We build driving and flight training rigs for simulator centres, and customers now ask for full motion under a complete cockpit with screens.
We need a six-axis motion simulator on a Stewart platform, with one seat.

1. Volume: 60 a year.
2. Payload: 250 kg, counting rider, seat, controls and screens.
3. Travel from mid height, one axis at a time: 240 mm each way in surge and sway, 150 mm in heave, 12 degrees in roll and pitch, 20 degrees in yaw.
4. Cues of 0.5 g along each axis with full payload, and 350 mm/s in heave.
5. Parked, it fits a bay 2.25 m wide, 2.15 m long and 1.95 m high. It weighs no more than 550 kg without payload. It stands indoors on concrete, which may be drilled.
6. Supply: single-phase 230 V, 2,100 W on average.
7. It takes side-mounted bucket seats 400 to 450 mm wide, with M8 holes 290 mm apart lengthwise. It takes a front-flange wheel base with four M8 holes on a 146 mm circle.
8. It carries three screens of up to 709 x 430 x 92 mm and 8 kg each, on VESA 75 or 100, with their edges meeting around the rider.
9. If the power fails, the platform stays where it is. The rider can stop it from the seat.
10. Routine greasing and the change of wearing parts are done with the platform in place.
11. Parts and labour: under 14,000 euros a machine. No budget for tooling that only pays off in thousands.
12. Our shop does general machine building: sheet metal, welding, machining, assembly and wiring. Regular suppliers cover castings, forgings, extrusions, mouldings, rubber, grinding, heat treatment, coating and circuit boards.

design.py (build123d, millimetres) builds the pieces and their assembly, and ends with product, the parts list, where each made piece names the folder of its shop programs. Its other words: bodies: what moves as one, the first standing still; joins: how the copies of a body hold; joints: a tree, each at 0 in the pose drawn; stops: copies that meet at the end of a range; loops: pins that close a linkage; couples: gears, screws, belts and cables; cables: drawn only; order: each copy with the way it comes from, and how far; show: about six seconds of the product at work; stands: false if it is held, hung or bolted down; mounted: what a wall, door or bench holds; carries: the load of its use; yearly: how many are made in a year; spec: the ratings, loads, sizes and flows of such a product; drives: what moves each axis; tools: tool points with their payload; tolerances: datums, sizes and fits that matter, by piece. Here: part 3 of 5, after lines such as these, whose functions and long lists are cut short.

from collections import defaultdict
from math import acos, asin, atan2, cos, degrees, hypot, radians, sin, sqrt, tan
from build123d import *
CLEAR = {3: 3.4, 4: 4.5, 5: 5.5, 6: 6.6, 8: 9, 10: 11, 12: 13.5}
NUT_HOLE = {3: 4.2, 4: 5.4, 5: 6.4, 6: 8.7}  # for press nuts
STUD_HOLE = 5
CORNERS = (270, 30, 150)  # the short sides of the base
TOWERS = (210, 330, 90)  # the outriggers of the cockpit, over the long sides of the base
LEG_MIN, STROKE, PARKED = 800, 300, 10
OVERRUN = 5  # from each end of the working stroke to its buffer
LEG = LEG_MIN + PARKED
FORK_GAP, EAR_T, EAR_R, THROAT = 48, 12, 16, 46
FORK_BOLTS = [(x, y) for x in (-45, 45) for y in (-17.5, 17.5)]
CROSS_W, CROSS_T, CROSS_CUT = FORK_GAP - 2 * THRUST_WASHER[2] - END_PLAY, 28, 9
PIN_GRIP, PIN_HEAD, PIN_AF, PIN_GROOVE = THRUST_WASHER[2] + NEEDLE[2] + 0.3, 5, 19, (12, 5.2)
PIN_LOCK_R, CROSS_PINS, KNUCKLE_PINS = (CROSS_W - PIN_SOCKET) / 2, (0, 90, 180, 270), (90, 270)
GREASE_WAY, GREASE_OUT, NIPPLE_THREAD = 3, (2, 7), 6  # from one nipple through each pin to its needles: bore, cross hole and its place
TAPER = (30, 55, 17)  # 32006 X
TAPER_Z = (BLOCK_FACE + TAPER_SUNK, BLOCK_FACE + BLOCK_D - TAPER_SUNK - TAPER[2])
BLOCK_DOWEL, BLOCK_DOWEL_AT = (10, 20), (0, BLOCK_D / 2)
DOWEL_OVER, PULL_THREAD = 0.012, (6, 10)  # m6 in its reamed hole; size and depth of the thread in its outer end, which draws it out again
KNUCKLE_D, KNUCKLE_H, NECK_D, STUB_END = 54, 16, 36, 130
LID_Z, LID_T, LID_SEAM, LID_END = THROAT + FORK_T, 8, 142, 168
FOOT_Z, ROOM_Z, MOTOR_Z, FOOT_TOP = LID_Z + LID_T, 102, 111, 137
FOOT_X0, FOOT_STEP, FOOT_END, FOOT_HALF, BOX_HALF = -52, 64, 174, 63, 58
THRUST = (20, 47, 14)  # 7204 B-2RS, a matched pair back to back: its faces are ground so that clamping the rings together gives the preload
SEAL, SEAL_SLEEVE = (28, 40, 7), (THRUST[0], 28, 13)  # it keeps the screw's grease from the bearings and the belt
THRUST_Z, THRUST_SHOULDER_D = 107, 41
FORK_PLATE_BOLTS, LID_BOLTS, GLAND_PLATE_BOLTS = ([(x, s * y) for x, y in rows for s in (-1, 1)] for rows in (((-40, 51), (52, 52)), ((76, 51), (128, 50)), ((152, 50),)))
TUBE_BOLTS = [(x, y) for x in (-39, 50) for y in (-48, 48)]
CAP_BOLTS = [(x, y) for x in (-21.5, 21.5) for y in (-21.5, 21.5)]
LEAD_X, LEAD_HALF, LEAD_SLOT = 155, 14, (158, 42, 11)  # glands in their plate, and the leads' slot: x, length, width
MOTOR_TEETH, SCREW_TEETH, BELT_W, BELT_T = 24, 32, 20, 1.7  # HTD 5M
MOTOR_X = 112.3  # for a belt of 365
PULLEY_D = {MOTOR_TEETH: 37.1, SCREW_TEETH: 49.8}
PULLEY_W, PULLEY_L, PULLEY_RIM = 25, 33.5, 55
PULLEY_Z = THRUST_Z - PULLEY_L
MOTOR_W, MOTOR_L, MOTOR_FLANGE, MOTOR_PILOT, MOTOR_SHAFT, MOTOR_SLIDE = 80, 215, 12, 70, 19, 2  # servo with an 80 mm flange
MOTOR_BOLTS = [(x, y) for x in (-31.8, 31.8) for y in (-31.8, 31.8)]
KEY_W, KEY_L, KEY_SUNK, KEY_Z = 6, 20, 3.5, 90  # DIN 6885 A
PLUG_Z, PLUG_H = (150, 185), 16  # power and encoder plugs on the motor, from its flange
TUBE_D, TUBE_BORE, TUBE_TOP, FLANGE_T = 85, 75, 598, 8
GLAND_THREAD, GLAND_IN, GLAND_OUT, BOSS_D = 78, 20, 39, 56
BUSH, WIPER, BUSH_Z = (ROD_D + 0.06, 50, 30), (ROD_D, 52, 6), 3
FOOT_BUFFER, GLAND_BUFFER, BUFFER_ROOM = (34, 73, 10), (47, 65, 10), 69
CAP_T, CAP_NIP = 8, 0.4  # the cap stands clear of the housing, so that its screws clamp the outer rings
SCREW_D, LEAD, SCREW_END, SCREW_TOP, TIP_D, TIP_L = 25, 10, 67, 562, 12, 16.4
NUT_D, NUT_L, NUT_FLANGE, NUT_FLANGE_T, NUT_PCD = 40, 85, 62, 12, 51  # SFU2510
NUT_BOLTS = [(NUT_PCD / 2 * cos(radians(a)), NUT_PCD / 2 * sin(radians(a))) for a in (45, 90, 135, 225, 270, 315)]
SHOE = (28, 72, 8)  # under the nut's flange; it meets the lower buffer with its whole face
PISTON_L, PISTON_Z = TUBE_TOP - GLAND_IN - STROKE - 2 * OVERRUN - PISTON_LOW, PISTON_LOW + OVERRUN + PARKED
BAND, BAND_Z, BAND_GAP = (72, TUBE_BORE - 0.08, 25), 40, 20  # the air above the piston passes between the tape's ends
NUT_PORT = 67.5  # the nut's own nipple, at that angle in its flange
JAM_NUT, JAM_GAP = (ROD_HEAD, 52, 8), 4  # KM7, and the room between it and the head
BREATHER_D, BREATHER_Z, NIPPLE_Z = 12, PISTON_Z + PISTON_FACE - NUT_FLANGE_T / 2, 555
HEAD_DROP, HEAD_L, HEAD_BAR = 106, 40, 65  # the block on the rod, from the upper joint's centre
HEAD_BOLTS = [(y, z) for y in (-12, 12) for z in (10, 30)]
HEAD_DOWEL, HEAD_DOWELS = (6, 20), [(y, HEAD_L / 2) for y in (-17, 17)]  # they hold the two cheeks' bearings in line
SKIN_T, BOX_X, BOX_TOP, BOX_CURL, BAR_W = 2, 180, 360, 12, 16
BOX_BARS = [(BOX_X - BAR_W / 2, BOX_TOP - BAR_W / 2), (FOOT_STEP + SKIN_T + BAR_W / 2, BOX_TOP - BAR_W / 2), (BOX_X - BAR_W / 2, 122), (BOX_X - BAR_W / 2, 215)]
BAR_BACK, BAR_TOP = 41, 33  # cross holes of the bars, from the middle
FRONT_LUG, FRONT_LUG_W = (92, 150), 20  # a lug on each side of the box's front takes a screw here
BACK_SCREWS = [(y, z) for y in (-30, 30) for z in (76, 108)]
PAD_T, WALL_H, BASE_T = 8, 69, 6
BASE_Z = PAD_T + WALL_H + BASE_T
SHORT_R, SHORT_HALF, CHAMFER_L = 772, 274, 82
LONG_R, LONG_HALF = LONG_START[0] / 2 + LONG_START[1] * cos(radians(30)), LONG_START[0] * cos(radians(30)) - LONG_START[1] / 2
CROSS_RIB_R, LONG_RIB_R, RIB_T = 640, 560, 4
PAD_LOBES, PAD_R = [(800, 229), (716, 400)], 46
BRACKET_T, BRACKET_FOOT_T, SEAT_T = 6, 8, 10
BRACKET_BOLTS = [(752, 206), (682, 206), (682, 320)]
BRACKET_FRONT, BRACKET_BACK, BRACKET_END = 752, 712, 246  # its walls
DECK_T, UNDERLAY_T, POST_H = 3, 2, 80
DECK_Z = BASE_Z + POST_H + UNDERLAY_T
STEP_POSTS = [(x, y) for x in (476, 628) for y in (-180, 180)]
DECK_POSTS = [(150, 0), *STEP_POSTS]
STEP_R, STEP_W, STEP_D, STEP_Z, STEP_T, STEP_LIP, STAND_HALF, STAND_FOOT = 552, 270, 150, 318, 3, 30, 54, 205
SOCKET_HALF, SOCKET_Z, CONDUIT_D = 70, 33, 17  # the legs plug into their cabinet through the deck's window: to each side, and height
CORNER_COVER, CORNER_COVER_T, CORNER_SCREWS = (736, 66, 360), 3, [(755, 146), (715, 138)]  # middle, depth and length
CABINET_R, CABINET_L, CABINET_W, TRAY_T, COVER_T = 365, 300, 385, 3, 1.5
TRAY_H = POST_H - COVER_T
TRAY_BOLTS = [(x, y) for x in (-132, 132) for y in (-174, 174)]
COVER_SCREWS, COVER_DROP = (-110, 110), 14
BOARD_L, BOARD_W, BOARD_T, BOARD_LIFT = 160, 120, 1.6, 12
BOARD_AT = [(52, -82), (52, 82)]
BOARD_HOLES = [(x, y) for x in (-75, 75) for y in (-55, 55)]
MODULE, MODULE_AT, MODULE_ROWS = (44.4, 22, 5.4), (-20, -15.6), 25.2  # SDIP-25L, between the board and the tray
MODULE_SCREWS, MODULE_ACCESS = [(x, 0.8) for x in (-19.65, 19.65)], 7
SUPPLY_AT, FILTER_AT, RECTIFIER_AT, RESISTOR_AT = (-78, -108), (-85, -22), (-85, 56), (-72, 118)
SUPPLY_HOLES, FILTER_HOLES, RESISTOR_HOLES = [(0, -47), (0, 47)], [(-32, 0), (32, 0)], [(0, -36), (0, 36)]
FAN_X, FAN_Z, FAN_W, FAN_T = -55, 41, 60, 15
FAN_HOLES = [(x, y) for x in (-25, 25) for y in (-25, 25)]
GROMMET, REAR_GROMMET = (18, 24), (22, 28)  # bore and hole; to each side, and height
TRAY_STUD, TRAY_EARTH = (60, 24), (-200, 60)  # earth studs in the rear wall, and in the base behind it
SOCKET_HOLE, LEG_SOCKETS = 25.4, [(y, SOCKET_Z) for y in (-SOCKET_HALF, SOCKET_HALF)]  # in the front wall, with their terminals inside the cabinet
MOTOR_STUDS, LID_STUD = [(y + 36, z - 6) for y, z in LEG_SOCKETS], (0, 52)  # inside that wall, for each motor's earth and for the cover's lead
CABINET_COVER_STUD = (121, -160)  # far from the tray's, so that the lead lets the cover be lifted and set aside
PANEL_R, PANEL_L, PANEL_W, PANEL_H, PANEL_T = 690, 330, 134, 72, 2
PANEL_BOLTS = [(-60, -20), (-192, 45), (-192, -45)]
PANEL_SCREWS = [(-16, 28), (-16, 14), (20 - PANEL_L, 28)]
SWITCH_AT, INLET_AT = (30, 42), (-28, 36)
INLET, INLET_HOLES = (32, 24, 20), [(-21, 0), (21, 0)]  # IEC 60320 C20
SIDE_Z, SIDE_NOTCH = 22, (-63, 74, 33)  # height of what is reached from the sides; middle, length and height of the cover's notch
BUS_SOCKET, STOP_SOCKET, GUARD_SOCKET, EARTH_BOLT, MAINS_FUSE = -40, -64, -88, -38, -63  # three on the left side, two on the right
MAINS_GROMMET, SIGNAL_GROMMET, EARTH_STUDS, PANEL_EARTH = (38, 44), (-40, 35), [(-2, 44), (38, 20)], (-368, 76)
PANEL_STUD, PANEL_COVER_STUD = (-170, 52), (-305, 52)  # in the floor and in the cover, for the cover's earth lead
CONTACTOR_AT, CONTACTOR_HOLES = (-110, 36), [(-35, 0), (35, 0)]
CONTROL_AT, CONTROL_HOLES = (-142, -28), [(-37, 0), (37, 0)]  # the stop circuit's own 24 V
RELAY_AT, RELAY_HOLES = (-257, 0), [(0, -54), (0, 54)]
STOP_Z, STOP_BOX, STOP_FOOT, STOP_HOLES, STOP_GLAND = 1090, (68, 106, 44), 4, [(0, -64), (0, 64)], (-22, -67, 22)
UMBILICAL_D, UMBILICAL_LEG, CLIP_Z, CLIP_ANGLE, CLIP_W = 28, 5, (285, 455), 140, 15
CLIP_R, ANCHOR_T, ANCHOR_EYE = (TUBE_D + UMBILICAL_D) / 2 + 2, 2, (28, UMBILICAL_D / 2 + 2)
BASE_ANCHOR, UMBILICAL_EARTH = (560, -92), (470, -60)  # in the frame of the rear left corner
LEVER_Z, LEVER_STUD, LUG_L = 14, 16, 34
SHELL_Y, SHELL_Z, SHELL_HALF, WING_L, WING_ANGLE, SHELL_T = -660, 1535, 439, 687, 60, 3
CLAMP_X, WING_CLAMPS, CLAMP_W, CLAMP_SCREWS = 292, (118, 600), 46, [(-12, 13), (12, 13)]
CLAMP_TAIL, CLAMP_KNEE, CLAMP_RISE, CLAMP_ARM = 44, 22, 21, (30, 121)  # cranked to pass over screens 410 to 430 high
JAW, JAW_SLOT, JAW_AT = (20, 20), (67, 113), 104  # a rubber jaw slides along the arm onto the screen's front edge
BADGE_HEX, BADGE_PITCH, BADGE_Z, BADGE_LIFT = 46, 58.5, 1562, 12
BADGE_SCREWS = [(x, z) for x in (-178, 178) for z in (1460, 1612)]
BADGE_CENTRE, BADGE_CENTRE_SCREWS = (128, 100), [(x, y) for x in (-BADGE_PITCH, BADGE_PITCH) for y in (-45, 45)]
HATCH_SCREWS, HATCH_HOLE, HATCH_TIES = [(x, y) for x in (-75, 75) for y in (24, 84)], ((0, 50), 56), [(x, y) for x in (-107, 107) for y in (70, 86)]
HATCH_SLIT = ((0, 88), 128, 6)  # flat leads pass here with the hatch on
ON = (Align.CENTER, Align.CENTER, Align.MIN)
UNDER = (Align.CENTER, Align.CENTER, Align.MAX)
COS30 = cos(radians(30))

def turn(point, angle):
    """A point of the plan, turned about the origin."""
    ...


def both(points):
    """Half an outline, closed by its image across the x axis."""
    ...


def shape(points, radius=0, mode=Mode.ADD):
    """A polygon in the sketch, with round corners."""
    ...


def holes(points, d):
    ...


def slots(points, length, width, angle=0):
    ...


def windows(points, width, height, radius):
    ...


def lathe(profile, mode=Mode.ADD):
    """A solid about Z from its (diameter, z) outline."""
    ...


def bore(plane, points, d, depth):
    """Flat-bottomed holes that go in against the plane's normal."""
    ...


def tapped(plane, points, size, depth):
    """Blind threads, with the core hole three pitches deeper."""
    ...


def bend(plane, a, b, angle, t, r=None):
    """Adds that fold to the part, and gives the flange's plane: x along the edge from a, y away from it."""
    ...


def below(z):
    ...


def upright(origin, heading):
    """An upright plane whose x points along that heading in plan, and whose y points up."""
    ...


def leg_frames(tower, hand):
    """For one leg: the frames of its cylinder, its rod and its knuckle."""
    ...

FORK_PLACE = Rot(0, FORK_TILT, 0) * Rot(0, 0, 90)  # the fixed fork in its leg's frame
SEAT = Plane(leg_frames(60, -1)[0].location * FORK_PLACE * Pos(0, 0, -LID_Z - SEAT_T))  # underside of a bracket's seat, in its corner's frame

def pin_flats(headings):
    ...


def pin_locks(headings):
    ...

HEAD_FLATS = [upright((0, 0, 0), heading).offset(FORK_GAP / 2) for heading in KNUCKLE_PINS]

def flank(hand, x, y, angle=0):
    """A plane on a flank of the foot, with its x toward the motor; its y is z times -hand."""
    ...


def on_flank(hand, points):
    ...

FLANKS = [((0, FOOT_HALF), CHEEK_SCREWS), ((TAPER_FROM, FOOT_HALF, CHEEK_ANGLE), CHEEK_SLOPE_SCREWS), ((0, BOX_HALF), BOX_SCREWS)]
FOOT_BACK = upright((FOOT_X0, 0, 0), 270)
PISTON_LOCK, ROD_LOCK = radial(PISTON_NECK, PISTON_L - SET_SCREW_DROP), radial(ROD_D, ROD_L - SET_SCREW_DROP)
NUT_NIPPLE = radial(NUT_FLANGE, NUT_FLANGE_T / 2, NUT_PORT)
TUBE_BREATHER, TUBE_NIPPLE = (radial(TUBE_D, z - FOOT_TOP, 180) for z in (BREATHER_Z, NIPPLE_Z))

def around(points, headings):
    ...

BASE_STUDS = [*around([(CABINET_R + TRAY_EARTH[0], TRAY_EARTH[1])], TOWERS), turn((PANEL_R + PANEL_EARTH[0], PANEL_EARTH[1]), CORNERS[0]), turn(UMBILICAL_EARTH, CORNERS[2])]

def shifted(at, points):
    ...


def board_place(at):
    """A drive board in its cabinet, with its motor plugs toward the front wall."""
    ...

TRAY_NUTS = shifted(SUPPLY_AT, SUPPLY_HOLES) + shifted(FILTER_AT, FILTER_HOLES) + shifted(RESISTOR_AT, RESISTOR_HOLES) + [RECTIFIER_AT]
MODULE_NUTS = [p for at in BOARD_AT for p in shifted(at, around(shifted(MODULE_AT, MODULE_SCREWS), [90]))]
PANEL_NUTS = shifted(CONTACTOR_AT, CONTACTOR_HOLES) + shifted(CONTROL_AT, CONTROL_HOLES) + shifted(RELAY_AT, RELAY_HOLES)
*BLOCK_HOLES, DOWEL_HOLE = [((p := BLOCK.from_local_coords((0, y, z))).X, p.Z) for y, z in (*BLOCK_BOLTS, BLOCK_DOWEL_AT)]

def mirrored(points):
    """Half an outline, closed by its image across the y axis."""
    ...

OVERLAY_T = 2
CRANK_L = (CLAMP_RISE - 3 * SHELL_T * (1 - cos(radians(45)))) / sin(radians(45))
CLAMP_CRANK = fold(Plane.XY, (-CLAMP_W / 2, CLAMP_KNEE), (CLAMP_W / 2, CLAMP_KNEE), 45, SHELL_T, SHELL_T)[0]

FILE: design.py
def make_screen_clamp():
    """It lies on a brim, with y toward the screen, and carries a rubber jaw under its arm."""
    half, (width, length) = CLAMP_W / 2, CLAMP_ARM
    with BuildPart() as part:
        with BuildSketch():
            shape(mirrored([(half, -CLAMP_TAIL), (half, CLAMP_KNEE)]))
            holes(CLAMP_SCREWS, CLEAR[5])
        extrude(amount=SHELL_T)
        with BuildSketch(bend(Plane.XY, (-half, CLAMP_KNEE), (half, CLAMP_KNEE), 45, SHELL_T)):
            Rectangle(CLAMP_W, CRANK_L, align=Align.MIN)
        extrude(amount=SHELL_T)
        with BuildSketch(bend(CLAMP_CRANK, (0, CRANK_L), (CLAMP_W, CRANK_L), -45, SHELL_T)):
            shape(shifted((half, 0), mirrored([(half, 0), (half, 20), (width / 2, 50), (width / 2, length)])))
            slots([(half, sum(JAW_SLOT) / 2)], JAW_SLOT[1] - JAW_SLOT[0] + CLEAR[5], CLEAR[5], 90)
        extrude(amount=SHELL_T)
    return part.part


def make_badge_plate():
    rise = BADGE_PITCH * COS30
    cells = [(BADGE_PITCH * (i + row % 2 / 2), rise * row) for row in range(-2, 3) for i in range(-3, 3)]
    cells = [(x, y) for x, y in cells if abs(x) < 2.6 * BADGE_PITCH]
    with BuildPart() as part:
        with BuildSketch():
            RectangleRounded(2 * 168, 4 * rise, 4)
            with Locations(*mirrored([(BADGE_SCREWS[-1][0] - 3, 0)])):
                RectangleRounded(26, 248, 10)
            with Locations(*[p for p in cells if abs(p[1]) > 1.5 * rise]):
                RegularPolygon(BADGE_PITCH / 2 + 1, 6, major_radius=False, rotation=30)
            with Locations(*cells):
                RegularPolygon(BADGE_HEX / 2, 6, major_radius=False, rotation=30, mode=Mode.SUBTRACT)
            slots([(x, z - BADGE_Z + 30) for x, z in BADGE_SCREWS], 60 + CLEAR[5], CLEAR[5], 90)
            holes(BADGE_CENTRE_SCREWS, 3)
        extrude(amount=SHELL_T)
    return part.part


def make_badge_centre():
    with BuildPart() as part:
        with BuildSketch():
            RectangleRounded(*BADGE_CENTRE, 4)
            holes(BADGE_CENTRE_SCREWS, CLEAR[3])
        extrude(amount=OVERLAY_T)
    return part.part


def make_shell_hatch():
    with BuildPart() as part:
        with BuildSketch():
            shape(mirrored([(88, 12), (88, 95)]), 8)
            windows([(0, 95)], HATCH_SLIT[1], 2 * (95 - HATCH_SLIT[0][1]) + HATCH_SLIT[2], 3)
            holes(HATCH_SCREWS, CLEAR[5])
        extrude(amount=OVERLAY_T)
    return part.part


# ---------------------------------------------------------------- bought parts

CAP_HEAD = {3: 5.5, 4: 7, 5: 8.5, 6: 10, 8: 13, 10: 16}
PRESS_NUT = {3: (6.3, 1.5), 4: (7.9, 2), 5: (8.7, 2), 6: (11, 4)}  # across, high
BUTTON_HEAD = {3: (5.7, 1.65, 2), 4: (7.6, 2.2, 2.5), 5: (9.5, 2.75, 3), 6: (10.5, 3.3, 4), 8: (14, 4.4, 5)}  # across, high, key


def socket(top, across, depth):
    with BuildSketch(Plane.XY.offset(top)) as key:
        RegularPolygon(across / 2, 6, major_radius=False)
    extrude(key.sketch, amount=-depth, mode=Mode.SUBTRACT)


def cap_screw(d, length):
    with BuildPart() as part:
        lathe([(0, -length), (d, -length), (d, 0), (CAP_HEAD[d], 0), (CAP_HEAD[d], d), (0, d)])
        socket(d, 0.8 * d, d / 2)
    return part.part


def button_screw(d, length):
    across, high, key = BUTTON_HEAD[d]
    with BuildPart() as part:
        lathe([(0, -length), (d, -length), (d, 0), (across, 0), (across, 0.3 * high), (0.55 * across, high), (0, high)])
        socket(high, key, 0.6 * high)
    return part.part


def sunk_screw(d, length):
    with BuildPart() as part:
        lathe([(0, -length), (d, -length), (d, -0.62 * d), (2.24 * d, 0), (0, 0)])
        socket(0, 0.6 * d, 0.4 * d)
    return part.part


def set_screw(d, length):
    with BuildPart() as part:
        lathe([(0, -length), (d - 1.2, -length), (d, 0.6 - length), (d, 0), (0, 0)])
        socket(0, d / 2, 0.39 * length)
    return part.part


def press_nut(d):
    across, high = PRESS_NUT[d]
    with BuildPart() as part:
        lathe([(d, -0.9), (NUT_HOLE[d], -0.9), (NUT_HOLE[d], 0), (across, 0), (across, high), (d, high)])
    return part.part


def weld_nut(d, across, height):
    with BuildPart() as part:
        Box(across, across, height, align=ON)
        Cylinder(d / 2, height, align=ON, mode=Mode.SUBTRACT)
    return part.part


def hexagon(across, height, hole=0, z=0):
    with BuildSketch(Plane.XY.offset(z)) as flats:
        RegularPolygon(across / 2, 6, major_radius=False)
        if hole:
            holes([(0, 0)], hole)
    extrude(flats.sketch, amount=height)


def nut(d, across, height):
    with BuildPart() as part:
        hexagon(across, height, d)
    return part.part


def flange_nut():
    with BuildPart() as part:
        lathe([(6, 0), (14.2, 0), (14.2, 1.1), (10, 2), (6, 2)])
        hexagon(10, 7.3, 6)
    return part.part


def ring(inside, outside, height):
    with BuildPart() as part:
        lathe([(inside, 0), (outside, 0), (outside, height), (inside, height)])
    return part.part


def taper_cone():
    bore_d, _, width = TAPER
    with BuildPart() as part:
        lathe([(bore_d + 2, 0), (46, 0), (46, width), (bore_d + 2, width), (bore_d, width - 1), (bore_d, 1)])
    return part.part


def guide_band():
    with BuildPart() as part:
        add(ring(*BAND))
        Box(BAND[1], BAND_GAP, BAND[2], align=(Align.MIN, Align.CENTER, Align.MIN), mode=Mode.SUBTRACT)
    return part.part


def lock_nut(d, outside, height):
    with BuildPart() as part:
        lathe([(d, 0), (outside - 7, 0), (outside, 2), (outside, height), (d, height)])
        with PolarLocations(outside / 2, 4):
            Box(4, 4, height, align=ON, mode=Mode.SUBTRACT)
    return part.part


def slot_nut():
    """For an 8 mm slot; z = 0 lies under the slot's lips."""
    with BuildPart() as part:
        with BuildSketch(Plane.XZ):
            shape(mirrored([(6.8, 0), (6.8, -3), (3.6, -7)]))
        extrude(amount=11, both=True)
        bore(Plane.XY, [(0, 0)], 8, 7)
    return part.part


def keyway(d, z):
    with BuildSketch(Plane.YZ.offset(d / 2 - KEY_SUNK)) as slot:
        with Locations((0, z)):
            SlotOverall(KEY_L, KEY_W, rotation=90)
    extrude(slot.sketch, amount=KEY_W, mode=Mode.SUBTRACT)


def parallel_key():
    with BuildPart() as part:
        with BuildSketch(Plane.YZ):
            SlotOverall(KEY_L, KEY_W, rotation=90)
        extrude(amount=KEY_W)
    return part.part


def ball_screw():
    shoulder = THRUST_Z + 2 * THRUST[2] + SEAL_SLEEVE[2]
    with BuildPart() as part:
        lathe([(0, SCREW_END), (THRUST[0], SCREW_END), (THRUST[0], shoulder), (SCREW_D, shoulder), (SCREW_D, SCREW_TOP), (TIP_D, SCREW_TOP), (TIP_D, SCREW_TOP + TIP_L), (0, SCREW_TOP + TIP_L)])
        keyway(THRUST[0], KEY_Z)
        bore(Plane.XY.offset(SCREW_TOP + TIP_L), [(0, 0)], 6, 16)
    return part.part


def ball_nut():
    with BuildPart() as part:
        lathe([(SCREW_D + 0.1, 0), (NUT_FLANGE, 0), (NUT_FLANGE, NUT_FLANGE_T), (NUT_D, NUT_FLANGE_T), (NUT_D, NUT_L), (SCREW_D + 0.1, NUT_L)])
        Box(48, NUT_FLANGE, NUT_L, align=ON, mode=Mode.INTERSECT)
        bore(Plane.XY.offset(NUT_FLANGE_T), NUT_BOLTS, CLEAR[6], NUT_FLANGE_T)
        bore(NUT_NIPPLE, [(0, 0)], 6, NIPPLE_THREAD)
    return part.part


def pulley(d, teeth, rims):
    with BuildPart() as part:
        with BuildSketch():
            Circle(PULLEY_D[teeth] / 2)
            with PolarLocations(PULLEY_D[teeth] / 2 - 0.55, teeth):
                Circle(1.6, mode=Mode.SUBTRACT)
        extrude(amount=PULLEY_W)
        Cylinder(15, PULLEY_L, align=ON)
        if rims:
            with Locations((0, 0, 0), (0, 0, PULLEY_W - 1.5)):
                Cylinder(PULLEY_RIM / 2, 1.5, align=ON)
        Cylinder(d / 2, PULLEY_L, align=ON, mode=Mode.SUBTRACT)
        Box(d / 2 + 2.8, KEY_W, PULLEY_L, align=(Align.MIN, Align.CENTER, Align.MIN), mode=Mode.SUBTRACT)
    return part.part


def timing_belt():
    slant = degrees(acos((PULLEY_D[SCREW_TEETH] - PULLEY_D[MOTOR_TEETH]) / 2 / MOTOR_X))
    with BuildPart() as part:
        with BuildSketch():
            for back, mode in ((BELT_T, Mode.ADD), (0, Mode.SUBTRACT)):
                wheels = [(0, PULLEY_D[SCREW_TEETH] / 2 + back), (MOTOR_X, PULLEY_D[MOTOR_TEETH] / 2 + back)]
                a, b, c, d = both([shifted((x, 0), [turn((r, 0), slant)])[0] for x, r in wheels])
                with BuildLine():
                    Line(a, b)
                    ThreePointArc(b, (sum(wheels[1]), 0), c)
                    Line(c, d)
                    ThreePointArc(d, (-wheels[0][1], 0), a)
                make_face(mode=mode)
        extrude(amount=BELT_W)
    return part.part

def servo_stator():
    with BuildPart() as part:
        with BuildSketch():
            RectangleRounded(MOTOR_W, MOTOR_W, 5)
            holes(MOTOR_BOLTS, CLEAR[6])
        extrude(amount=MOTOR_FLANGE)
        with BuildSketch(Plane.XY.offset(MOTOR_FLANGE)) as case:
            Rectangle(MOTOR_W, MOTOR_W)
            chamfer(case.vertices(), 13)
            holes(MOTOR_BOLTS, 12)
        extrude(amount=MOTOR_L - MOTOR_FLANGE - 30)
        with Locations((0, 0, MOTOR_L - 30)):
            Cylinder(36, 30, align=ON)
        Cylinder(MOTOR_PILOT / 2, 3, align=UNDER)
        for y, z in zip((-LEAD_HALF, LEAD_HALF), PLUG_Z):
            with Locations((MOTOR_W / 2 + PLUG_H / 2, y, z)):
                Box(PLUG_H, 20, 30, align=UNDER)
        bore(-Plane.XY.offset(-3), [(0, 0)], 25.1, 43)
        bore(Plane.XY.offset(130), [(0, 0)], 43, 102)
        bore(Plane.XY.offset(200), [(0, 0)], 15.1, 70)
    return part.part


SHAFT_L = 35


def servo_rotor():
    shoulder = THRUST_Z - MOTOR_Z
    with BuildPart() as part:
        lathe([(0, -SHAFT_L), (MOTOR_SHAFT, -SHAFT_L), (MOTOR_SHAFT, shoulder), (25, shoulder), (25, 28.1), (42, 28.1), (42, 129.9), (15, 129.9), (15, 199), (0, 199)])
        keyway(MOTOR_SHAFT, KEY_Z - MOTOR_Z)
        bore(-Plane.XY.offset(-SHAFT_L), [(0, 0)], 6, 16)
    return part.part


def grease_nipple():
    with BuildPart() as part:
        lathe([(0, -4.5), (6, -4.5), (6, 4), (4.5, 6), (4.5, 9), (6.5, 11), (6.5, 13), (4, 15), (0, 15)])
        hexagon(9, 4)
    return part.part


def funnel_nipple():
    with BuildPart() as part:
        Cylinder(3, 4.5, align=UNDER)
        hexagon(7, 3)
    return part.part


def breather():
    with BuildPart() as part:
        lathe([(8, -4.5), (BREATHER_D, -4.5), (BREATHER_D, 0), (13, 0), (13, 10), (10, 12), (0, 12), (0, 9), (8, 9)])
        hexagon(14, 5, BREATHER_D)
    return part.part


def dowel(d, length):
    with BuildPart() as part:
        lathe([(0, 0), (0.8 * d, 0), (d, 0.1 * d), (d, length - 0.1 * d), (0.8 * d, length), (0, length)])
    return part.part


def pull_dowel():
    """The thread in its outer end draws it out of the blind hole"""
    with BuildPart() as part:
        add(dowel(BLOCK_DOWEL[0] + DOWEL_OVER, BLOCK_DOWEL[1]))
        tapped(Plane.XY.offset(BLOCK_DOWEL[1]), [(0, 0)], *PULL_THREAD)
    return part.part


def cable_gland():
    with BuildPart() as part:
        lathe([(9, -8), (16, -8), (16, 0), (15.2, 0), (15.2, 5.5), (21.2, 5.5), (21.2, 19), (15.2, 25), (9, 25)])
        hexagon(19, 3.5, 9)
    return part.part


LEG_SOCKET, LEG_PLUG_L = (25, 12, 23, 8, 22), 72  # neck and its length; coupling thread, from and to


def leg_socket():
    neck, length, coupling, _, end = LEG_SOCKET
    with BuildPart() as part:
        lathe([(0, -length), (neck, -length), (neck, 5), (coupling, 5), (coupling, end), (0, end)])
        hexagon(30, 5)
    return part.part


def leg_plug():
    coupling, start, end = LEG_SOCKET[2:]
    with BuildPart() as part:
        lathe([(coupling, start), (28, start), (28, 28), (25, 29), (25, 52), (27, 52), (27, LEG_PLUG_L - 5), (23, LEG_PLUG_L), (CONDUIT_D + 2, LEG_PLUG_L),
               (CONDUIT_D + 2, LEG_PLUG_L - 14), (0, LEG_PLUG_L - 14), (0, end), (coupling, end)])
        hexagon(27, 8, z=44)
    return part.part


SLEEVE_D, SLEEVE_L = GROMMET[0] + 4, 11


def grommet(t):
    with BuildPart() as part:
        lathe([(GROMMET[0], -t - SLEEVE_L), (SLEEVE_D, -t - SLEEVE_L), (SLEEVE_D, -t - 2), (GROMMET[1] + 3, -t - 2), (GROMMET[1] + 3, -t),
               (GROMMET[1], -t), (GROMMET[1], 0), (GROMMET[1] + 5, 0), (GROMMET[1] + 5, 2), (GROMMET[0], 2)])
    return part.part


def cable_tie():
    with BuildPart() as part:
        add(ring(SLEEVE_D - 0.4, SLEEVE_D + 2, 4.6))
        with Locations((0, SLEEVE_D / 2 + 2.8)):
            Box(6, 4.4, 4.6, align=ON)
    return part.part


def deck_post():
    with BuildPart() as part:
        hexagon(13, POST_H)
        Cylinder(3, 8, align=UNDER)
        bore(Plane.XY.offset(POST_H), [(0, 0)], 6, 16)
    return part.part


def floor_anchor():
    with BuildPart() as part:
        Cylinder(6, PAD_T, align=UNDER)
        Cylinder(12, 2.5, align=ON)
        hexagon(18, 7.5, z=2.5)
    return part.part


def footed(size, feet, foot=2):
    """A cased unit on a foot plate with holes for M4 screws."""
    with BuildPart() as part:
        Box(*size, align=ON)
        with BuildSketch():
            Rectangle(*[max(2 * abs(feet[0][k]) + 12, size[k] * (not feet[0][k])) for k in (0, 1)])
            holes(feet, CLEAR[4])
        extrude(amount=foot)
    return part.part


SUPPLY, FILTER, RESISTOR, CONTACTOR, RECTIFIER = (99, 82, 30), (52, 45, 30), (104, 60, 30), (58, 40, 57), (28.6, 28.6, 8)
CONTROL, RELAY = (62, 51, 28), (114, 96, 22.5)


def rectifier():
    with BuildPart() as part:
        Box(*RECTIFIER, align=ON)
        with GridLocations(18, 18, 2, 2):
            Box(6.3, 0.8, RECTIFIER[2] + 11, align=ON)
        bore(Plane.XY.offset(RECTIFIER[2]), [(0, 0)], CLEAR[4], RECTIFIER[2])
    return part.part


def fan():
    with BuildPart() as part:
        with BuildSketch():
            RectangleRounded(FAN_W, FAN_W, 4)
            holes([(0, 0)], FAN_W - 4)
            Circle(13)
            with PolarLocations(20, 4):
                Rectangle(18, 4)
            holes(FAN_HOLES, 4)
        extrude(amount=FAN_T)
    return part.part


def power_module():
    """Its two rows of pins end at the board, whose underside is z = 0"""
    depth = BOARD_LIFT - TRAY_T
    with BuildPart() as part:
        with BuildSketch(Plane.XY.offset(-depth)):
            with Locations((0, MODULE_SCREWS[0][1])):
                Rectangle(*MODULE[:2])
            holes(MODULE_SCREWS, CLEAR[3])
        extrude(amount=MODULE[2])
        with Locations((0, 0, MODULE[2] / 2 - depth)):
            Box(32, MODULE_ROWS, 0.5, align=ON)
            with GridLocations(0, MODULE_ROWS, 1, 2):
                Box(32, 0.5, depth - MODULE[2] / 2, align=ON)
    return part.part


SOCKET, FUSE_HOLDER, SWITCH = (16, 6, 12, 16), (16, 10, 12, 44), (40, 44, 22, 8)  # diameter and length of the body, and of its threaded neck


def panel_part(d, length, neck, neck_length):
    with BuildPart() as part:
        lathe([(0, -neck_length), (neck, -neck_length), (neck, 0), (d, 0), (d, length), (0, length)])
    return part.part


PLUG_L, PLUG_IN = 42, 5


def panel_socket():
    with BuildPart() as part:
        add(panel_part(*SOCKET))
        bore(Plane.XY.offset(SOCKET[1]), [(0, 0)], SOCKET[2], PLUG_IN + 0.5)
    return part.part


def round_plug():
    with BuildPart() as part:
        lathe([(0, -PLUG_IN), (SOCKET[2], -PLUG_IN), (SOCKET[2], 0), (15, 0), (15, 30), (9, PLUG_L), (0, PLUG_L)])
    return part.part


def mains_inlet():
    with BuildPart() as part:
        with BuildSketch():
            RectangleRounded(53, 30, 8)
            holes(INLET_HOLES, CLEAR[3])
        extrude(amount=3)
        with BuildSketch():
            RectangleRounded(*INLET[:2], 3)
        extrude(amount=-INLET[2])
        with BuildSketch(Plane.XY.offset(3)):
            RectangleRounded(29, 21, 2)
            with Locations((0, 4), (-6.5, -4), (6.5, -4)):
                Rectangle(5, 2, mode=Mode.SUBTRACT)
        extrude(amount=-INLET[2], mode=Mode.SUBTRACT)
    return part.part


def switch_knob():
    with BuildPart() as part:
        lathe([(SWITCH[2], 0), (28, 0), (28, 9), (0, 9), (0, 7), (SWITCH[2], 7)])
        with Locations((0, 0, 9)):
            Box(7, 24, 9, align=ON)
    return part.part


def stop_box():
    """A mushroom button, and under it the reset button."""
    top = STOP_BOX[2]
    with BuildPart() as part:
        with BuildSketch():
            RectangleRounded(*STOP_BOX[:2], 6)
        extrude(amount=top)
        with BuildSketch():
            RectangleRounded(26, 2 * STOP_HOLES[1][1] + 20, 6)
            holes(STOP_HOLES, CLEAR[8])
        extrude(amount=STOP_FOOT)
        with Locations((0, 22, top)):
            Cylinder(13, 12, align=ON)
        with Locations((0, 22, top + 12)):
            Cylinder(20, 12, align=ON)
        fillet(part.edges().group_by(Axis.Z)[-1], 5)
        with Locations((0, -26, top)):
            Cylinder(14, 8, align=ON)
        with Locations(Plane(STOP_GLAND, z_dir=(0, 1, 0))):
            Cylinder(8, 16, align=ON)
    return part.part


def conduit_clip():
    with BuildPart() as part:
        with BuildSketch():
            Circle(TUBE_D / 2 + 0.8)
            with Locations((CLIP_R, 0)):
                Circle(ANCHOR_EYE[1])
            holes([(0, 0)], TUBE_D)
            holes([(CLIP_R, 0)], UMBILICAL_D + 0.4)
        extrude(amount=CLIP_W)
    return part.part


def conduit_anchor():
    with BuildPart() as part:
        with BuildSketch(Plane.XZ):
            shape([(-10, 0), (ANCHOR_EYE[0], 0), (ANCHOR_EYE[0], ANCHOR_T), (-10, ANCHOR_T)])
            with Locations(ANCHOR_EYE):
                Circle(ANCHOR_EYE[1])
            holes([ANCHOR_EYE], UMBILICAL_D + 0.4)
        extrude(amount=10, both=True)
        bore(Plane.XY.offset(ANCHOR_T), [(0, 0)], CLEAR[8], ANCHOR_T)
    return part.part


def clamp_lever():
    with BuildPart() as part:
        lathe([(0, -LEVER_STUD), (8, -LEVER_STUD), (8, 0), (14, 0), (14, 10), (18, 12), (18, 32), (0, 32)])
        with BuildSketch(Plane.XY.offset(24)):
            shape([(0, -7), (0, 7), (76, 4), (76, -4)], 3)
        extrude(amount=8)
    return part.part


def rubber_jaw():
    with BuildPart() as part:
        lathe([(5, 0), (JAW[0], 0), JAW, (0, JAW[1]), (0, 7), (5, 7)])
    return part.part


STUD_L = 16


def earth_nut():
    """Its teeth bite through the coat and lock it"""
    with BuildPart() as part:
        hexagon(8, 5, 5)
        with BuildSketch():
            Circle(11.8 / 2)
            holes([(0, 0)], 5)
        extrude(amount=1)
    return part.part


def earth_stud():
    with BuildPart() as part:
        Cylinder(STUD_HOLE / 2, STUD_L, align=ON)
    return part.part


# ---------------------------------------------------------------- assembly

places, bodies, joins, order = defaultdict(list), defaultdict(list), [], []
UP, DOWN, XY = (0, 0, 1), (0, 0, -1), Plane.XY
TRAVEL, SCREW_TRAVEL = 2400, 70


def numbers(vector):
    return [round(v, 4) for v in vector]


class Bench:
    """Copies that are put together in one frame, step by step. A bench with a name is a group that is built aside."""

    def __init__(self, frame=Location(), body="base", name=None, steps=None):
        self.frame, self.body, self.name = frame, body, name
        self.steps = order if steps is None and not name else [] if name else steps

    def at(self, place, body=None):
        """The same steps, seen from another frame."""
        return Bench(self.frame * place, body or self.body, steps=self.steps)

    def aside(self, name, place=Location(), body=None):
        return Bench(self.frame * place, body or self.body, name)

    def point(self, *p):
        return numbers((self.frame * Pos(*p)).position)

    def way(self, v):
        return numbers(Plane(self.frame).from_local_coords(Vector(v)) - self.frame.position)

    def place(self, piece, spot, body=None):
        places[piece].append(self.frame * (spot.location if isinstance(spot, Plane) else spot))
        bodies[body or self.body].append(f"{piece}-{len(places[piece])}")
        return bodies[body or self.body][-1]

    def step(self, copies, way, travel=TRAVEL, **how):
        self.steps.append({"put": copies, **({"from": way, "travel": travel} if self.steps and way else {}), **how})

    def put(self, piece, *spots, way=None, body=None, join=(), travel=None, **how):
        """Copies of a piece, each coming from its own +z unless a way is given; join is (how, copy, ...)."""
        piece += ", thread lock" if " screw M" in piece and "," not in piece else ""  # the whole machine shakes
        names, ways = [self.place(piece, spot, body) for spot in spots], defaultdict(list)
        for name, at in zip(names, places[piece][-len(names):]):
            ways[tuple(self.way(way) if way else numbers(Plane(at).z_dir))].append(name)
            joins.extend([name, other, join[0]] for other in join[1:])
        for direction, copies in ways.items():
            self.step(copies, None if how else list(direction), travel or (SCREW_TRAVEL if " screw M" in piece else TRAVEL), **how)
        return names

    def screws(self, piece, plane, points, **more):
        return self.put(piece, *[plane.location * Pos(*p) for p in points], **more)

    def nuts(self, size, sheet, *faces):
        """Press nuts, each on that face of a sheet."""
        self.put(f"Press nut M{size}", *faces, join=("press", *sheet), travel=12)

    def stud(self, sheet, *faces, t):
        """Earth studs with their nuts, each standing out of that face of a sheet t thick."""
        for face in faces:
            self.put("Earth stud", face.offset(-t), way=-face.z_dir, travel=20, join=("press", *sheet))
            self.put("Nut M5", face, travel=20)

    def grommets(self, piece, sheet, face, points, t):
        for grommet, spot in zip(self.screws(piece, face, points, join=("snap", *sheet)), spots(face, points)):
            self.put("Cable tie", spot.offset(1 - t - SLEEVE_L), way=-face.z_dir, travel=12, join=("clamp", grommet))

    def unit(self, way, *parts):
        """The parts of one bought unit, each (piece, spot, body)."""
        names = [self.place(*part) for part in parts]
        self.step(names, self.way(way))
        return names

    def fit(self, group, way=None, **how):
        self.steps.append({"group": group.name, "steps": group.steps})
        self.step(["@" + group.name], way and self.way(way), **how)


def image(plane, t=0, across=Plane.YZ):
    """The place of a piece on the other hand: a flat piece of thickness t is turned over, any other is symmetric in its own y."""
    plane = plane if isinstance(plane, Plane) else Plane(plane)
    o, x, z = (v - across.z_dir * 2 * v.dot(across.z_dir) for v in (plane.origin, plane.x_dir, plane.z_dir))
    return Plane(o + z * t, x, -z) if t else Plane(o, x, z)


def pair(plane, t=0):
    return plane, image(plane, t)


def spots(plane, points):
    return [Plane(plane.location * Pos(*p)) for p in points]


def behind(plane, points, depth=0):
    """Places that look the other way, so far behind a plane."""
    return [-spot.offset(-depth) for spot in spots(plane, points)]


def pairs(plane, points):
    return [p for spot in spots(plane, points) for p in pair(spot)]


def sweep_of(heading):
    return Rot(0, 0, heading)


# ---- Base frame, welded upside down on its plate
shop = Bench()
plate = shop.put("Base plate", Pos(0, 0, BASE_Z - BASE_T))[0]
for heading in CORNERS:
    corner = shop.at(sweep_of(heading))
    corner.put("Weld nut M10", *behind(XY.offset(BASE_Z), both(BRACKET_BOLTS), BASE_T), join=("weld", plate))
    corner.put("Cross rib", upright((CROSS_RIB_R, 0, PAD_T), 90), way=DOWN, join=("weld", plate))
for heading in TOWERS:
    side = shop.at(sweep_of(heading))
    side.put("Long rib", upright((LONG_RIB_R, 0, PAD_T), 90), way=DOWN, join=("weld", plate))
    side.put("Side wall", upright((LONG_R - BASE_T, 0, PAD_T), 90), way=DOWN, join=("weld", plate))
pads, anchors = [], []
for heading in CORNERS:
    corner = shop.at(sweep_of(heading))
    wall = corner.put("Corner wall", upright((SHORT_R - BASE_T, 0, PAD_T), 90), way=DOWN, join=("weld", plate))
    for spot in (XY, image(XY, PAD_T, Plane.XZ)):
        pads += corner.put("Anchor pad", spot, way=DOWN, join=("weld", *wall))
    anchors += corner.screws("Floor anchor", XY.offset(PAD_T), both(PAD_LOBES))
shop.stud([plate], *spots(XY.offset(BASE_Z), BASE_STUDS), t=BASE_T)
for heading in CORNERS:
    corner = shop.at(sweep_of(heading) * Pos(0, 0, BASE_Z))
    corner.put("Corner cover", XY)
    corner.screws("Button screw M6x10", XY.offset(CORNER_COVER_T), both(CORNER_SCREWS))
rear_corner = shop.at(sweep_of(CORNERS[2]) * Pos(0, 0, BASE_Z))
rear_corner.put("Conduit anchor", Pos(*BASE_ANCHOR) * Rot(0, 0, -90))
rear_corner.screws("Button screw M8x12", XY.offset(ANCHOR_T), [BASE_ANCHOR])

# ---- Brackets of the lower joints
for heading in CORNERS:
    for hand in (1, -1):
        bracket = shop.aside(f"bracket {heading} {hand}", sweep_of(heading))
        top = BASE_Z + BRACKET_FOOT_T

        def handed(plane, t):
            return plane if hand > 0 else image(plane, t, Plane.XZ)

        foot = bracket.put("Bracket foot", handed(XY.offset(BASE_Z), BRACKET_FOOT_T))
        walls = [bracket.put(piece, handed(plane, BRACKET_T), way=UP, join=("weld", *foot))[0] for piece, plane in (
            ("Bracket end", upright((0, BRACKET_END + BRACKET_T, top), 0)), ("Bracket back", upright((BRACKET_BACK - BRACKET_T, 0, top), 90)), ("Bracket front", upright((BRACKET_FRONT, 0, top), 90)))]
        bracket.put("Bracket seat", handed(SEAT, SEAT_T), way=UP, join=("weld", *walls))
        shop.fit(bracket, UP)
        shop.at(sweep_of(heading)).screws("Cap screw M10x25", XY.offset(top), [(x, hand * y) for x, y in BRACKET_BOLTS])

# ---- Power cabinets, each for two legs
CABINET_FRONT, cabinets = upright((CABINET_L / 2, 0, 0), 90), {}


def fit_cover(bench, piece, spot, stud, t):
    """A cover, with the stud for its earth lead on the inside."""
    cover = bench.aside(f"{piece.lower()} {len(places[piece])}", spot)
    cover.stud(cover.put(piece, XY), *behind(XY, [stud]), t=t)
    bench.fit(cover, UP)


for heading in TOWERS:
    cabinet = cabinets[heading] = shop.aside(f"cabinet {heading}", sweep_of(heading) * Pos(CABINET_R, 0, BASE_Z))
    tray = cabinet.put("Cabinet tray", XY)
    fan_wall = upright((FAN_X, CABINET_W / 2 - TRAY_T, FAN_Z), 0)
    for at in BOARD_AT:
        cabinet.screws("Standoff", XY, shifted(at, around(BOARD_HOLES, [90])), way=DOWN, join=("press", *tray))
    cover_walls = [upright((0, 0, TRAY_H - COVER_DROP), angle).offset(CABINET_W / 2) for angle in (0, 180)]
    cabinet.nuts(4, tray, *behind(XY, TRAY_NUTS), *[spot for wall in cover_walls for spot in behind(wall, [(x, 0) for x in COVER_SCREWS], TRAY_T)])
    cabinet.nuts(3, tray, *behind(XY, MODULE_NUTS))
    cabinet.stud(tray, upright((-CABINET_L / 2, *TRAY_STUD), 270), t=TRAY_T)
    cabinet.stud(tray, *behind(CABINET_FRONT, [*MOTOR_STUDS, LID_STUD], TRAY_T), t=TRAY_T)
    cabinet.grommets("Grommet", tray, upright((-CABINET_L / 2, 0, 0), 270), mirrored([REAR_GROMMET]), TRAY_T)
    cabinet.screws("Leg socket", CABINET_FRONT, LEG_SOCKETS)
    cabinet.put("Gland nut", *behind(CABINET_FRONT, LEG_SOCKETS, TRAY_T), travel=20)
    cabinet.put("Fan", fan_wall, way=UP)
    cabinet.screws("Button screw M4x12", -fan_wall.offset(-TRAY_T), FAN_HOLES)
    for piece, at, feet in (("Power supply", SUPPLY_AT, SUPPLY_HOLES), ("Mains filter", FILTER_AT, FILTER_HOLES), ("Braking resistor", RESISTOR_AT, RESISTOR_HOLES)):
        cabinet.put(piece, Pos(*at, TRAY_T))
        cabinet.screws("Button screw M4x8", XY.offset(TRAY_T + 2), shifted(at, feet))
    cabinet.put("Rectifier", Pos(*RECTIFIER_AT, TRAY_T))
    cabinet.screws("Button screw M4x16", XY.offset(TRAY_T + RECTIFIER[2]), [RECTIFIER_AT])
    for at in BOARD_AT:
        board = cabinet.aside(f"drive {len(places['Drive board'])}", board_place(at))
        board.put("Power module", Pos(*MODULE_AT), way=DOWN, join=("solder", *board.put("Drive board", XY)))
        cabinet.fit(board, UP)
        cabinet.at(board_place(at)).screws("Button screw M3x8", XY.offset(BOARD_T), BOARD_HOLES)
    cabinet.screws("Button screw M3x10", XY.offset(TRAY_T + MODULE[2]), MODULE_NUTS)  # they draw the modules onto the tray, with heat paste between
    shop.fit(cabinet, UP)
    fitted = shop.at(cabinet.frame)
    fitted.screws("Button screw M6x10", XY.offset(TRAY_T), TRAY_BOLTS)
    fit_cover(fitted, "Cabinet cover", Pos(0, 0, TRAY_H), CABINET_COVER_STUD, COVER_T)
    for wall in cover_walls:
        fitted.screws("Button screw M4x8", wall.offset(COVER_T), [(x, 0) for x in COVER_SCREWS])

# ---- Input panel, with the stop circuit
panel = shop.aside("input panel", sweep_of(CORNERS[0]) * Pos(PANEL_R, 0, BASE_Z))
panel_face, panel_back = upright((0, 0, 0), 90), upright((-PANEL_L, 0, 0), 270)
tray = panel.put("Panel tray", XY)
PANEL_SIDE = PANEL_W / 2 - PANEL_T


def on_side(hand, *xs):
    return spots(flank(hand, 0, PANEL_SIDE), on_flank(hand, [(x, SIDE_Z) for x in xs]))


panel.nuts(4, tray, *behind(XY, PANEL_NUTS), *[spot for hand in (-1, 1) for spot in behind(flank(hand, 0, PANEL_SIDE), on_flank(hand, PANEL_SCREWS), PANEL_T)])
panel.nuts(3, tray, *behind(panel_face, shifted(INLET_AT, INLET_HOLES), PANEL_T))
inner_stud, outer_stud = spots(panel_back, [(-y, z) for y, z in EARTH_STUDS])  # for the inlet's earth core, and for the lead to the base
panel.stud(tray, -inner_stud.offset(-PANEL_T), outer_stud, *on_side(1, EARTH_BOLT), *spots(XY.offset(PANEL_T), [PANEL_STUD]), t=PANEL_T)
for piece, nut_piece, seats in (("Main switch", "Switch knob", behind(panel_face, [SWITCH_AT], PANEL_T)),
                                ("Bus socket", "Panel nut", on_side(-1, BUS_SOCKET)), ("Stop socket", "Panel nut", on_side(-1, STOP_SOCKET, GUARD_SOCKET)),
                                ("Mains fuse", "Panel nut", on_side(1, MAINS_FUSE))):
    panel.put(piece, *seats, travel=60)
    panel.put(nut_piece, *[-seat.offset(-PANEL_T) for seat in seats], travel=60)
panel.screws("Mains inlet", panel_face, [INLET_AT])
panel.screws("Button screw M3x8", panel_face.offset(3), shifted(INLET_AT, INLET_HOLES))
panel.grommets("Panel grommet", tray, panel_back, [(-y, z) for y, z in (MAINS_GROMMET, SIGNAL_GROMMET)], PANEL_T)
panel.put("Contactor", Pos(*CONTACTOR_AT, PANEL_T))
panel.screws("Button screw M4x10", XY.offset(PANEL_T + 6), shifted(CONTACTOR_AT, CONTACTOR_HOLES))
for piece, at, feet in (("Control supply", CONTROL_AT, CONTROL_HOLES), ("Safety relay", RELAY_AT, RELAY_HOLES)):
    panel.put(piece, Pos(*at, PANEL_T))
    panel.screws("Button screw M4x8", XY.offset(PANEL_T + 2), shifted(at, feet))
shop.fit(panel, UP)
fitted = shop.at(panel.frame)
fitted.screws("Button screw M5x8", XY.offset(PANEL_T), PANEL_BOLTS)
fit_cover(fitted, "Panel cover", Pos(0, 0, PANEL_H - PANEL_T), PANEL_COVER_STUD, PANEL_T)
for s in (1, -1):
    fitted.screws("Button screw M4x8", upright((0, 0, 0), 90 - 90 * s).offset(PANEL_W / 2), [(s * x, z) for x, z in PANEL_SCREWS])
for piece, seat in zip(("Stop plug", "Bridging plug"), on_side(-1, STOP_SOCKET, GUARD_SOCKET)):
    fitted.put(piece, seat.offset(SOCKET[1]), travel=20)

# ---- Deck and entry step
shop.screws("Deck post", XY.offset(BASE_Z), around(DECK_POSTS, CORNERS))
for heading in CORNERS:
    deck = shop.at(sweep_of(heading) * Pos(0, 0, DECK_Z))
    deck.put("Deck underlay", XY.offset(-UNDERLAY_T))
    deck.put("Deck", XY)
    deck.screws("Button screw M6x16", XY.offset(DECK_T), DECK_POSTS[:1] if heading == CORNERS[1] else DECK_POSTS)
step = shop.aside("step", sweep_of(CORNERS[1]) * Pos(STEP_R, 0, DECK_Z + DECK_T))
tread = step.put("Step tread", Pos(0, 0, STEP_Z - STEP_T - DECK_Z - DECK_T))
for angle in (90, 270):
    step.put("Step stand", upright((0, 0, 0), angle).offset(STAND_HALF), way=DOWN, join=("weld", *tread))
shop.fit(step, UP)
shop.at(sweep_of(CORNERS[1])).screws("Button screw M6x20", XY.offset(DECK_Z + DECK_T + STEP_T), STEP_POSTS)

# ---- Legs
joints, loops, couples, stops, drives, legs = [], [], [], [], [], []
MOTOR_RATED, MOTOR_PEAK, MOTOR_RPM, EFFICIENCY = 3.5, 10.5, 3000, 0.88
MOTOR_LEAD = LEAD * MOTOR_TEETH / SCREW_TEETH  # the rod's travel for a turn of the motor


def thrust(torque):
    return round(torque * 6283 / MOTOR_LEAD * EFFICIENCY, -1)


def ears(bench, holders):
    """Presses a needle bearing into each of two ears."""
    for angle, holder in zip((90, 270), holders):
        bench.put("Needle bearing", upright((0, 0, 0), angle).offset(FORK_GAP / 2), join=("press", holder))


PIN_SEATS = pin_flats(KNUCKLE_PINS)


def pins(bench, body):
    bench.put("Pivot pin", *PIN_SEATS, body=body)


def lock_pins(bench, headings, body):
    """A set screw goes up onto the floor of each pin's groove."""
    bench.screws("Set screw M5x8", below(-PIN_GROOVE[0] / 2 - 8), pin_locks(headings), body=body, travel=14)


def build_drive_screw(leg, n):
    """Ball screw, piston and rod, as one cartridge."""
    screw, rod = f"screw {n}", f"rod {n}"
    cartridge = leg.aside(f"cartridge {n}", body=screw)
    nut_place = Pos(0, 0, PISTON_Z) * Rot(0, 0, 180 - NUT_PORT)
    piston = cartridge.at(nut_place, rod)
    unit = cartridge.unit(UP, ("Ball screw", XY, screw), ("Ball nut", nut_place * Pos(0, 0, SHOE[2]), rod))
    piston.at(Pos(0, 0, SHOE[2])).put("Nut nipple", NUT_NIPPLE)
    body = piston.put("Piston", XY)
    shoe = piston.put("Piston shoe", XY, way=DOWN)
    piston.screws("Sunk screw M6x35", below(0), NUT_BOLTS)
    cartridge.put("Seal sleeve", Pos(0, 0, THRUST_Z + 2 * THRUST[2]), way=DOWN, join=("press", unit[0]))
    piston.put("Guide band", Pos(0, 0, BAND_Z), in_place="wound")
    cartridge.put("Screw steady", Pos(0, 0, SCREW_TOP))
    cartridge.put("Shaft washer", Pos(0, 0, SCREW_TOP + TIP_L))
    cartridge.put("Button screw M6x16", Pos(0, 0, SCREW_TOP + TIP_L + 3))
    cartridge.put("Rod", Pos(0, 0, PISTON_Z + PISTON_L), body=rod)
    piston.put("Set screw M6x12", PISTON_LOCK)
    leg.fit(cartridge, UP)
    return unit, shoe + body


def build_motor_box(leg, n):
    box = leg.aside(f"motor box {n}")
    box.put("Box side", upright((0, -BOX_HALF, 0), 0))
    box.put("Box bar", *[Pos(x, 0, z) for x, z in BOX_BARS[:2]], way=(0, 1, 0))
    box.put("Box side", upright((0, BOX_HALF + SKIN_T, 0), 0), way=(0, 1, 0))
    front = upright((FOOT_STEP + SKIN_T, 0, 0), 270)
    lugged = box.aside(f"box front {n}")
    lugged.nuts(4, lugged.put("Box front", front), *[spot for hand in (-1, 1) for spot in behind(flank(hand, 0, BOX_HALF), on_flank(hand, [FRONT_LUG]), SKIN_T)])
    box.fit(lugged, (-1, 0, 0))
    box.screws("Button screw M4x8", front.offset(SKIN_T), [(y, BOX_BARS[1][1]) for y in (-BAR_BACK, BAR_BACK)])
    for hand in (-1, 1):
        box.screws("Button screw M4x8", flank(hand, 0, BOX_HALF).offset(SKIN_T), on_flank(hand, [*BOX_BARS[:2], FRONT_LUG]))
    leg.fit(box, UP)
    leg.put("Box bar", *[Pos(x, 0, z) for x, z in BOX_BARS[2:]], way=(1, 0, 0))
    leg.put("Box hood", XY, way=(1, 0, 0))
    leg.screws("Button screw M4x8", XY.offset(BOX_TOP + SKIN_T), [(x, y) for x, _ in BOX_BARS[:2] for y in (-BAR_TOP, BAR_TOP)])
    leg.screws("Button screw M4x8", upright((BOX_X + SKIN_T, 0, 0), 90), [(y, BOX_BARS[k][1]) for y in (-BAR_BACK, BAR_BACK) for k in (0, 2)])
    for hand, piece in ((1, "Foot cheek"), (-1, "Foot cheek right")):
        leg.screws("Button screw M4x8", flank(hand, 0, BOX_HALF).offset(SKIN_T), on_flank(hand, BOX_BARS[2:]))
        leg.put(piece, XY, way=(0, hand, 0))
        for where, points in FLANKS:
            leg.screws("Button screw M4x8", flank(hand, *where).offset(SKIN_T), on_flank(hand, points))
    leg.put("Foot back", FOOT_BACK)
    leg.screws("Button screw M4x8", FOOT_BACK.offset(SKIN_T), BACK_SCREWS)

def build_leg(n, tower, hand):
    cross, cylinder, screw, rotor, rod, knuckle = (f"{name} {n}" for name in ("cross", "cylinder", "screw", "rotor", "rod", "knuckle"))
    frame, rod_frame, knuckle_frame = (plane.location for plane in leg_frames(tower, hand))
    rod_place = frame.inverse() * rod_frame

    fork = shop.aside(f"fixed fork {n}", frame * FORK_PLACE)
    ears(fork, fork.put("Cardan fork", XY) * 2)
    shop.fit(fork, fork.way(UP))
    shop.at(fork.frame).screws("Cap screw M8x20", XY.offset(-THROAT), FORK_BOLTS)

    leg = shop.aside(f"leg {n}", frame, cylinder)
    leg.put("Foot housing", XY)
    for k in (0, 1):
        leg.unit(UP, ("Thrust bearing outer ring", Pos(0, 0, THRUST_Z + k * THRUST[2]), cylinder), ("Thrust bearing inner ring", Pos(0, 0, THRUST_Z + k * THRUST[2]), screw))
    sealed = leg.aside(f"bearing cap {n}", Pos(0, 0, FOOT_TOP))
    cap = sealed.put("Bearing cap", XY)
    sealed.put("Shaft seal", Pos(0, 0, -1), way=DOWN, join=("press", *cap))
    leg.fit(sealed, UP)
    leg.screws("Sunk screw M5x16", XY.offset(FOOT_TOP + CAP_T), CAP_BOLTS)
    low_buffer = leg.put("Foot buffer", Pos(0, 0, FOOT_TOP + CAP_T), join=("glue", *cap))
    screw_unit, bumpers = build_drive_screw(leg, n)

    tube = leg.aside(f"tube {n}", Pos(0, 0, FOOT_TOP))
    barrel = tube.put("Cylinder tube", XY)
    tube.put("Tube flange", XY, way=DOWN, join=("weld", *barrel))
    leg.fit(tube, UP)
    leg.screws("Cap screw M8x25", XY.offset(FOOT_TOP + FLANGE_T), TUBE_BOLTS)
    tube = leg.at(Pos(0, 0, FOOT_TOP))
    for z in CLIP_Z * (n == UMBILICAL_LEG):
        tube.put("Conduit clip", Pos(0, 0, z - FOOT_TOP) * Rot(0, 0, CLIP_ANGLE), join=("clamp", *barrel))
    tube.put("Breather", TUBE_BREATHER)
    tube.put("Grease nipple", TUBE_NIPPLE)
    gland = leg.aside(f"gland {n}", Pos(0, 0, TUBE_TOP))
    held = gland.put("Rod gland", XY)
    gland.put("Rod bush", Pos(0, 0, BUSH_Z), join=("press", *held))
    gland.put("Rod wiper", Pos(0, 0, GLAND_OUT - WIPER[2]), join=("press", *held))
    high_buffer = gland.put("Gland buffer", below(GLAND_BUFFER[2] - GLAND_IN), join=("glue", *held))
    leg.fit(gland, UP)

    leg.put("Key", Pos(THRUST[0] / 2 - KEY_SUNK, 0, KEY_Z), body=screw, path=[leg.way((12, 0, 0)), leg.way((0, 0, -100))])
    screw_pulley = leg.put("Screw pulley", Pos(0, 0, PULLEY_Z), way=DOWN, body=screw)
    leg.put("Lock nut M20", below(PULLEY_Z), body=screw)
    motor = leg.aside(f"motor {n}", Pos(MOTOR_X, 0, 0), rotor)
    servo = motor.unit(UP, ("Servo stator", Pos(0, 0, MOTOR_Z), cylinder), ("Servo rotor", Pos(0, 0, MOTOR_Z), rotor))
    motor.put("Key", Pos(MOTOR_SHAFT / 2 - KEY_SUNK, 0, KEY_Z), way=(1, 0, 0))
    motor_pulley = motor.put("Motor pulley", Pos(0, 0, PULLEY_Z), way=DOWN)
    motor.put("Shaft washer", below(PULLEY_Z))
    motor.put("Button screw M6x16", below(PULLEY_Z - 3))
    leg.fit(motor, UP)
    leg.screws("Cap screw M6x30", XY.offset(MOTOR_Z + MOTOR_FLANGE), shifted((MOTOR_X, 0), MOTOR_BOLTS), travel=MOTOR_L + 30)
    # The belt is endless: it is looped over the screw's pulley, slid onto the motor's, and tensioned by sliding the motor
    belt = leg.put("Timing belt", Pos(0, 0, PULLEY_Z + (PULLEY_W - BELT_W) / 2), in_place="wound")
    leg.screws("Flange nut M6", below(ROOM_Z), shifted((MOTOR_X, 0), MOTOR_BOLTS))

    for piece, bolts in (("Fork plate", FORK_PLATE_BOLTS), ("Belt lid", LID_BOLTS), ("Gland plate", GLAND_PLATE_BOLTS)):
        leg.put(piece, Pos(0, 0, LID_Z), way=DOWN)
        leg.screws("Cap screw M6x20", below(LID_Z), bolts)
    leg.screws("Cable gland", below(LID_Z), [(LEAD_X, -LEAD_HALF), (LEAD_X, LEAD_HALF)])
    fork = leg.aside(f"leg fork {n}", Rot(180, 0, 0))
    ears(fork, fork.put("Cardan fork", XY) * 2)
    leg.fit(fork, DOWN)
    leg.screws("Cap screw M8x20", below(THROAT), FORK_BOLTS)
    leg.put("Cardan cross", XY, way=DOWN, body=cross)
    leg.put("Thrust washer", *PIN_SEATS, way=DOWN, body=cross)
    pins(leg, cross)
    lock_pins(leg, KNUCKLE_PINS, cross)
    leg.put("Grease nipple", below(-CROSS_T / 2), body=cross)
    leg.at(Rot(0, 0, 90)).put("Thrust washer", *PIN_SEATS, body=cross)
    build_motor_box(leg, n)

    head = leg.at(rod_place * Pos(0, 0, LEG), rod)
    spigot = head.aside(f"rod head {n}", Pos(0, 0, -HEAD_DROP))
    block = spigot.put("Rod head", XY)
    spigot.put("Lock nut M35", Pos(0, 0, -JAM_GAP - JAM_NUT[2]), way=DOWN)
    head.fit(spigot, UP)
    leg.at(Pos(0, 0, PISTON_Z + PISTON_L), rod).put("Set screw M5x5", ROD_LOCK.offset(0.5))
    for k, side in enumerate(HEAD_FLATS):
        head.screws("Dowel 6x20", side.offset(-HEAD_DOWEL[1] / 2), shifted((0, -HEAD_DROP), HEAD_DOWELS), travel=30, join=("press", *block))
        cheek = head.aside(f"cheek {n} {k}")
        cheek.put("Needle bearing", side, join=("press", *cheek.put("Rod cheek", side)))
        head.fit(cheek, side.z_dir)
        head.screws("Cap screw M8x25", side.offset(EAR_T), shifted((0, -HEAD_DROP), HEAD_BOLTS))
    axle = leg.at(frame.inverse() * knuckle_frame, knuckle)
    leg.put("Knuckle", frame.inverse() * knuckle_frame, way=UP, body=knuckle)
    head.put("Thrust washer", *PIN_SEATS, way=(0, 1, 0), body=knuckle)
    pins(head, knuckle)
    lock_pins(axle, KNUCKLE_PINS, knuckle)
    axle.put("Grease nipple", below(-KNUCKLE_H), travel=20)
    shop.fit(leg, path=[leg.way((0, 0, 60)), numbers((*turn((TRAVEL, 0), tower + hand * 40), 0))])
    pins(shop.at(frame * Rot(0, 0, 90)), cross)
    lock_pins(shop.at(frame * Rot(0, 0, 90)), KNUCKLE_PINS, cross)
    shop.at(cabinets[tower].frame).screws("Leg plug", CABINET_FRONT, [LEG_SOCKETS[hand > 0]], travel=60)

    lower, upper, along = leg.point(0, 0, 0), leg.point(0, 0, LEG), leg.way(UP)
    ends = [-PARKED - OVERRUN, STROKE - PARKED + OVERRUN]
    # The legs' lengths alone bound the passive joints, which stand here without a range: the cardans swing 37 degrees,
    # the rod pin 35, the stub axle 45 and the rod in its tube 35 at most
    joints.extend([
        {"name": f"cardan {n} a", "type": "hinge", "on": "base", "moves": cross, "at": lower, "axis": leg.way((0, 1, 0))},
        {"name": f"cardan {n} b", "type": "hinge", "on": cross, "moves": cylinder, "at": lower, "axis": leg.way((1, 0, 0))},
        {"name": f"leg {n}", "type": "turn-slide", "on": cylinder, "moves": rod, "at": leg.point(0, 0, TUBE_TOP), "axis": along, "range": ends},
        {"name": f"rod pin {n}", "type": "hinge", "on": rod, "moves": knuckle, "at": upper, "axis": head.way((1, 0, 0))},
        {"name": screw, "type": "hinge", "on": cylinder, "moves": screw, "at": leg.point(0, 0, THRUST_Z + THRUST[2]), "axis": along},
        {"name": rotor, "type": "hinge", "on": cylinder, "moves": rotor, "at": leg.point(MOTOR_X, 0, MOTOR_Z), "axis": along}])
    stub = shop.at(knuckle_frame)
    bearings = [{"at": stub.point(0, 0, z + TAPER[2] / 2), "axis": stub.way(UP)} for z in TAPER_Z]
    if n == 1:
        joints.append({"name": "stub axle 1", "type": "hinge", "on": knuckle, "moves": "platform", **bearings[0]})
    else:
        loops.extend({"between": [knuckle, "platform"], **bearing} for bearing in bearings)
    couples.append({"follows": screw, "drive": f"leg {n}.slide", "ratio": -360 / LEAD, "between": screw_unit, "unit": True})
    couples.append({"follows": rotor, "drive": screw, "between": [*motor_pulley, *screw_pulley], "belt": belt[0]})
    stops.extend({"joint": f"leg {n}.slide", "at": end, "between": two} for end, *two in zip(ends, bumpers, low_buffer + high_buffer))
    drives.append({"joint": f"leg {n}.slide", "by": servo, "rated": thrust(MOTOR_RATED), "peak": thrust(MOTOR_PEAK), "speed": MOTOR_RPM * MOTOR_LEAD / 60, "brake": True})
    legs.append((leg, tower, hand))


joint_blocks = {}
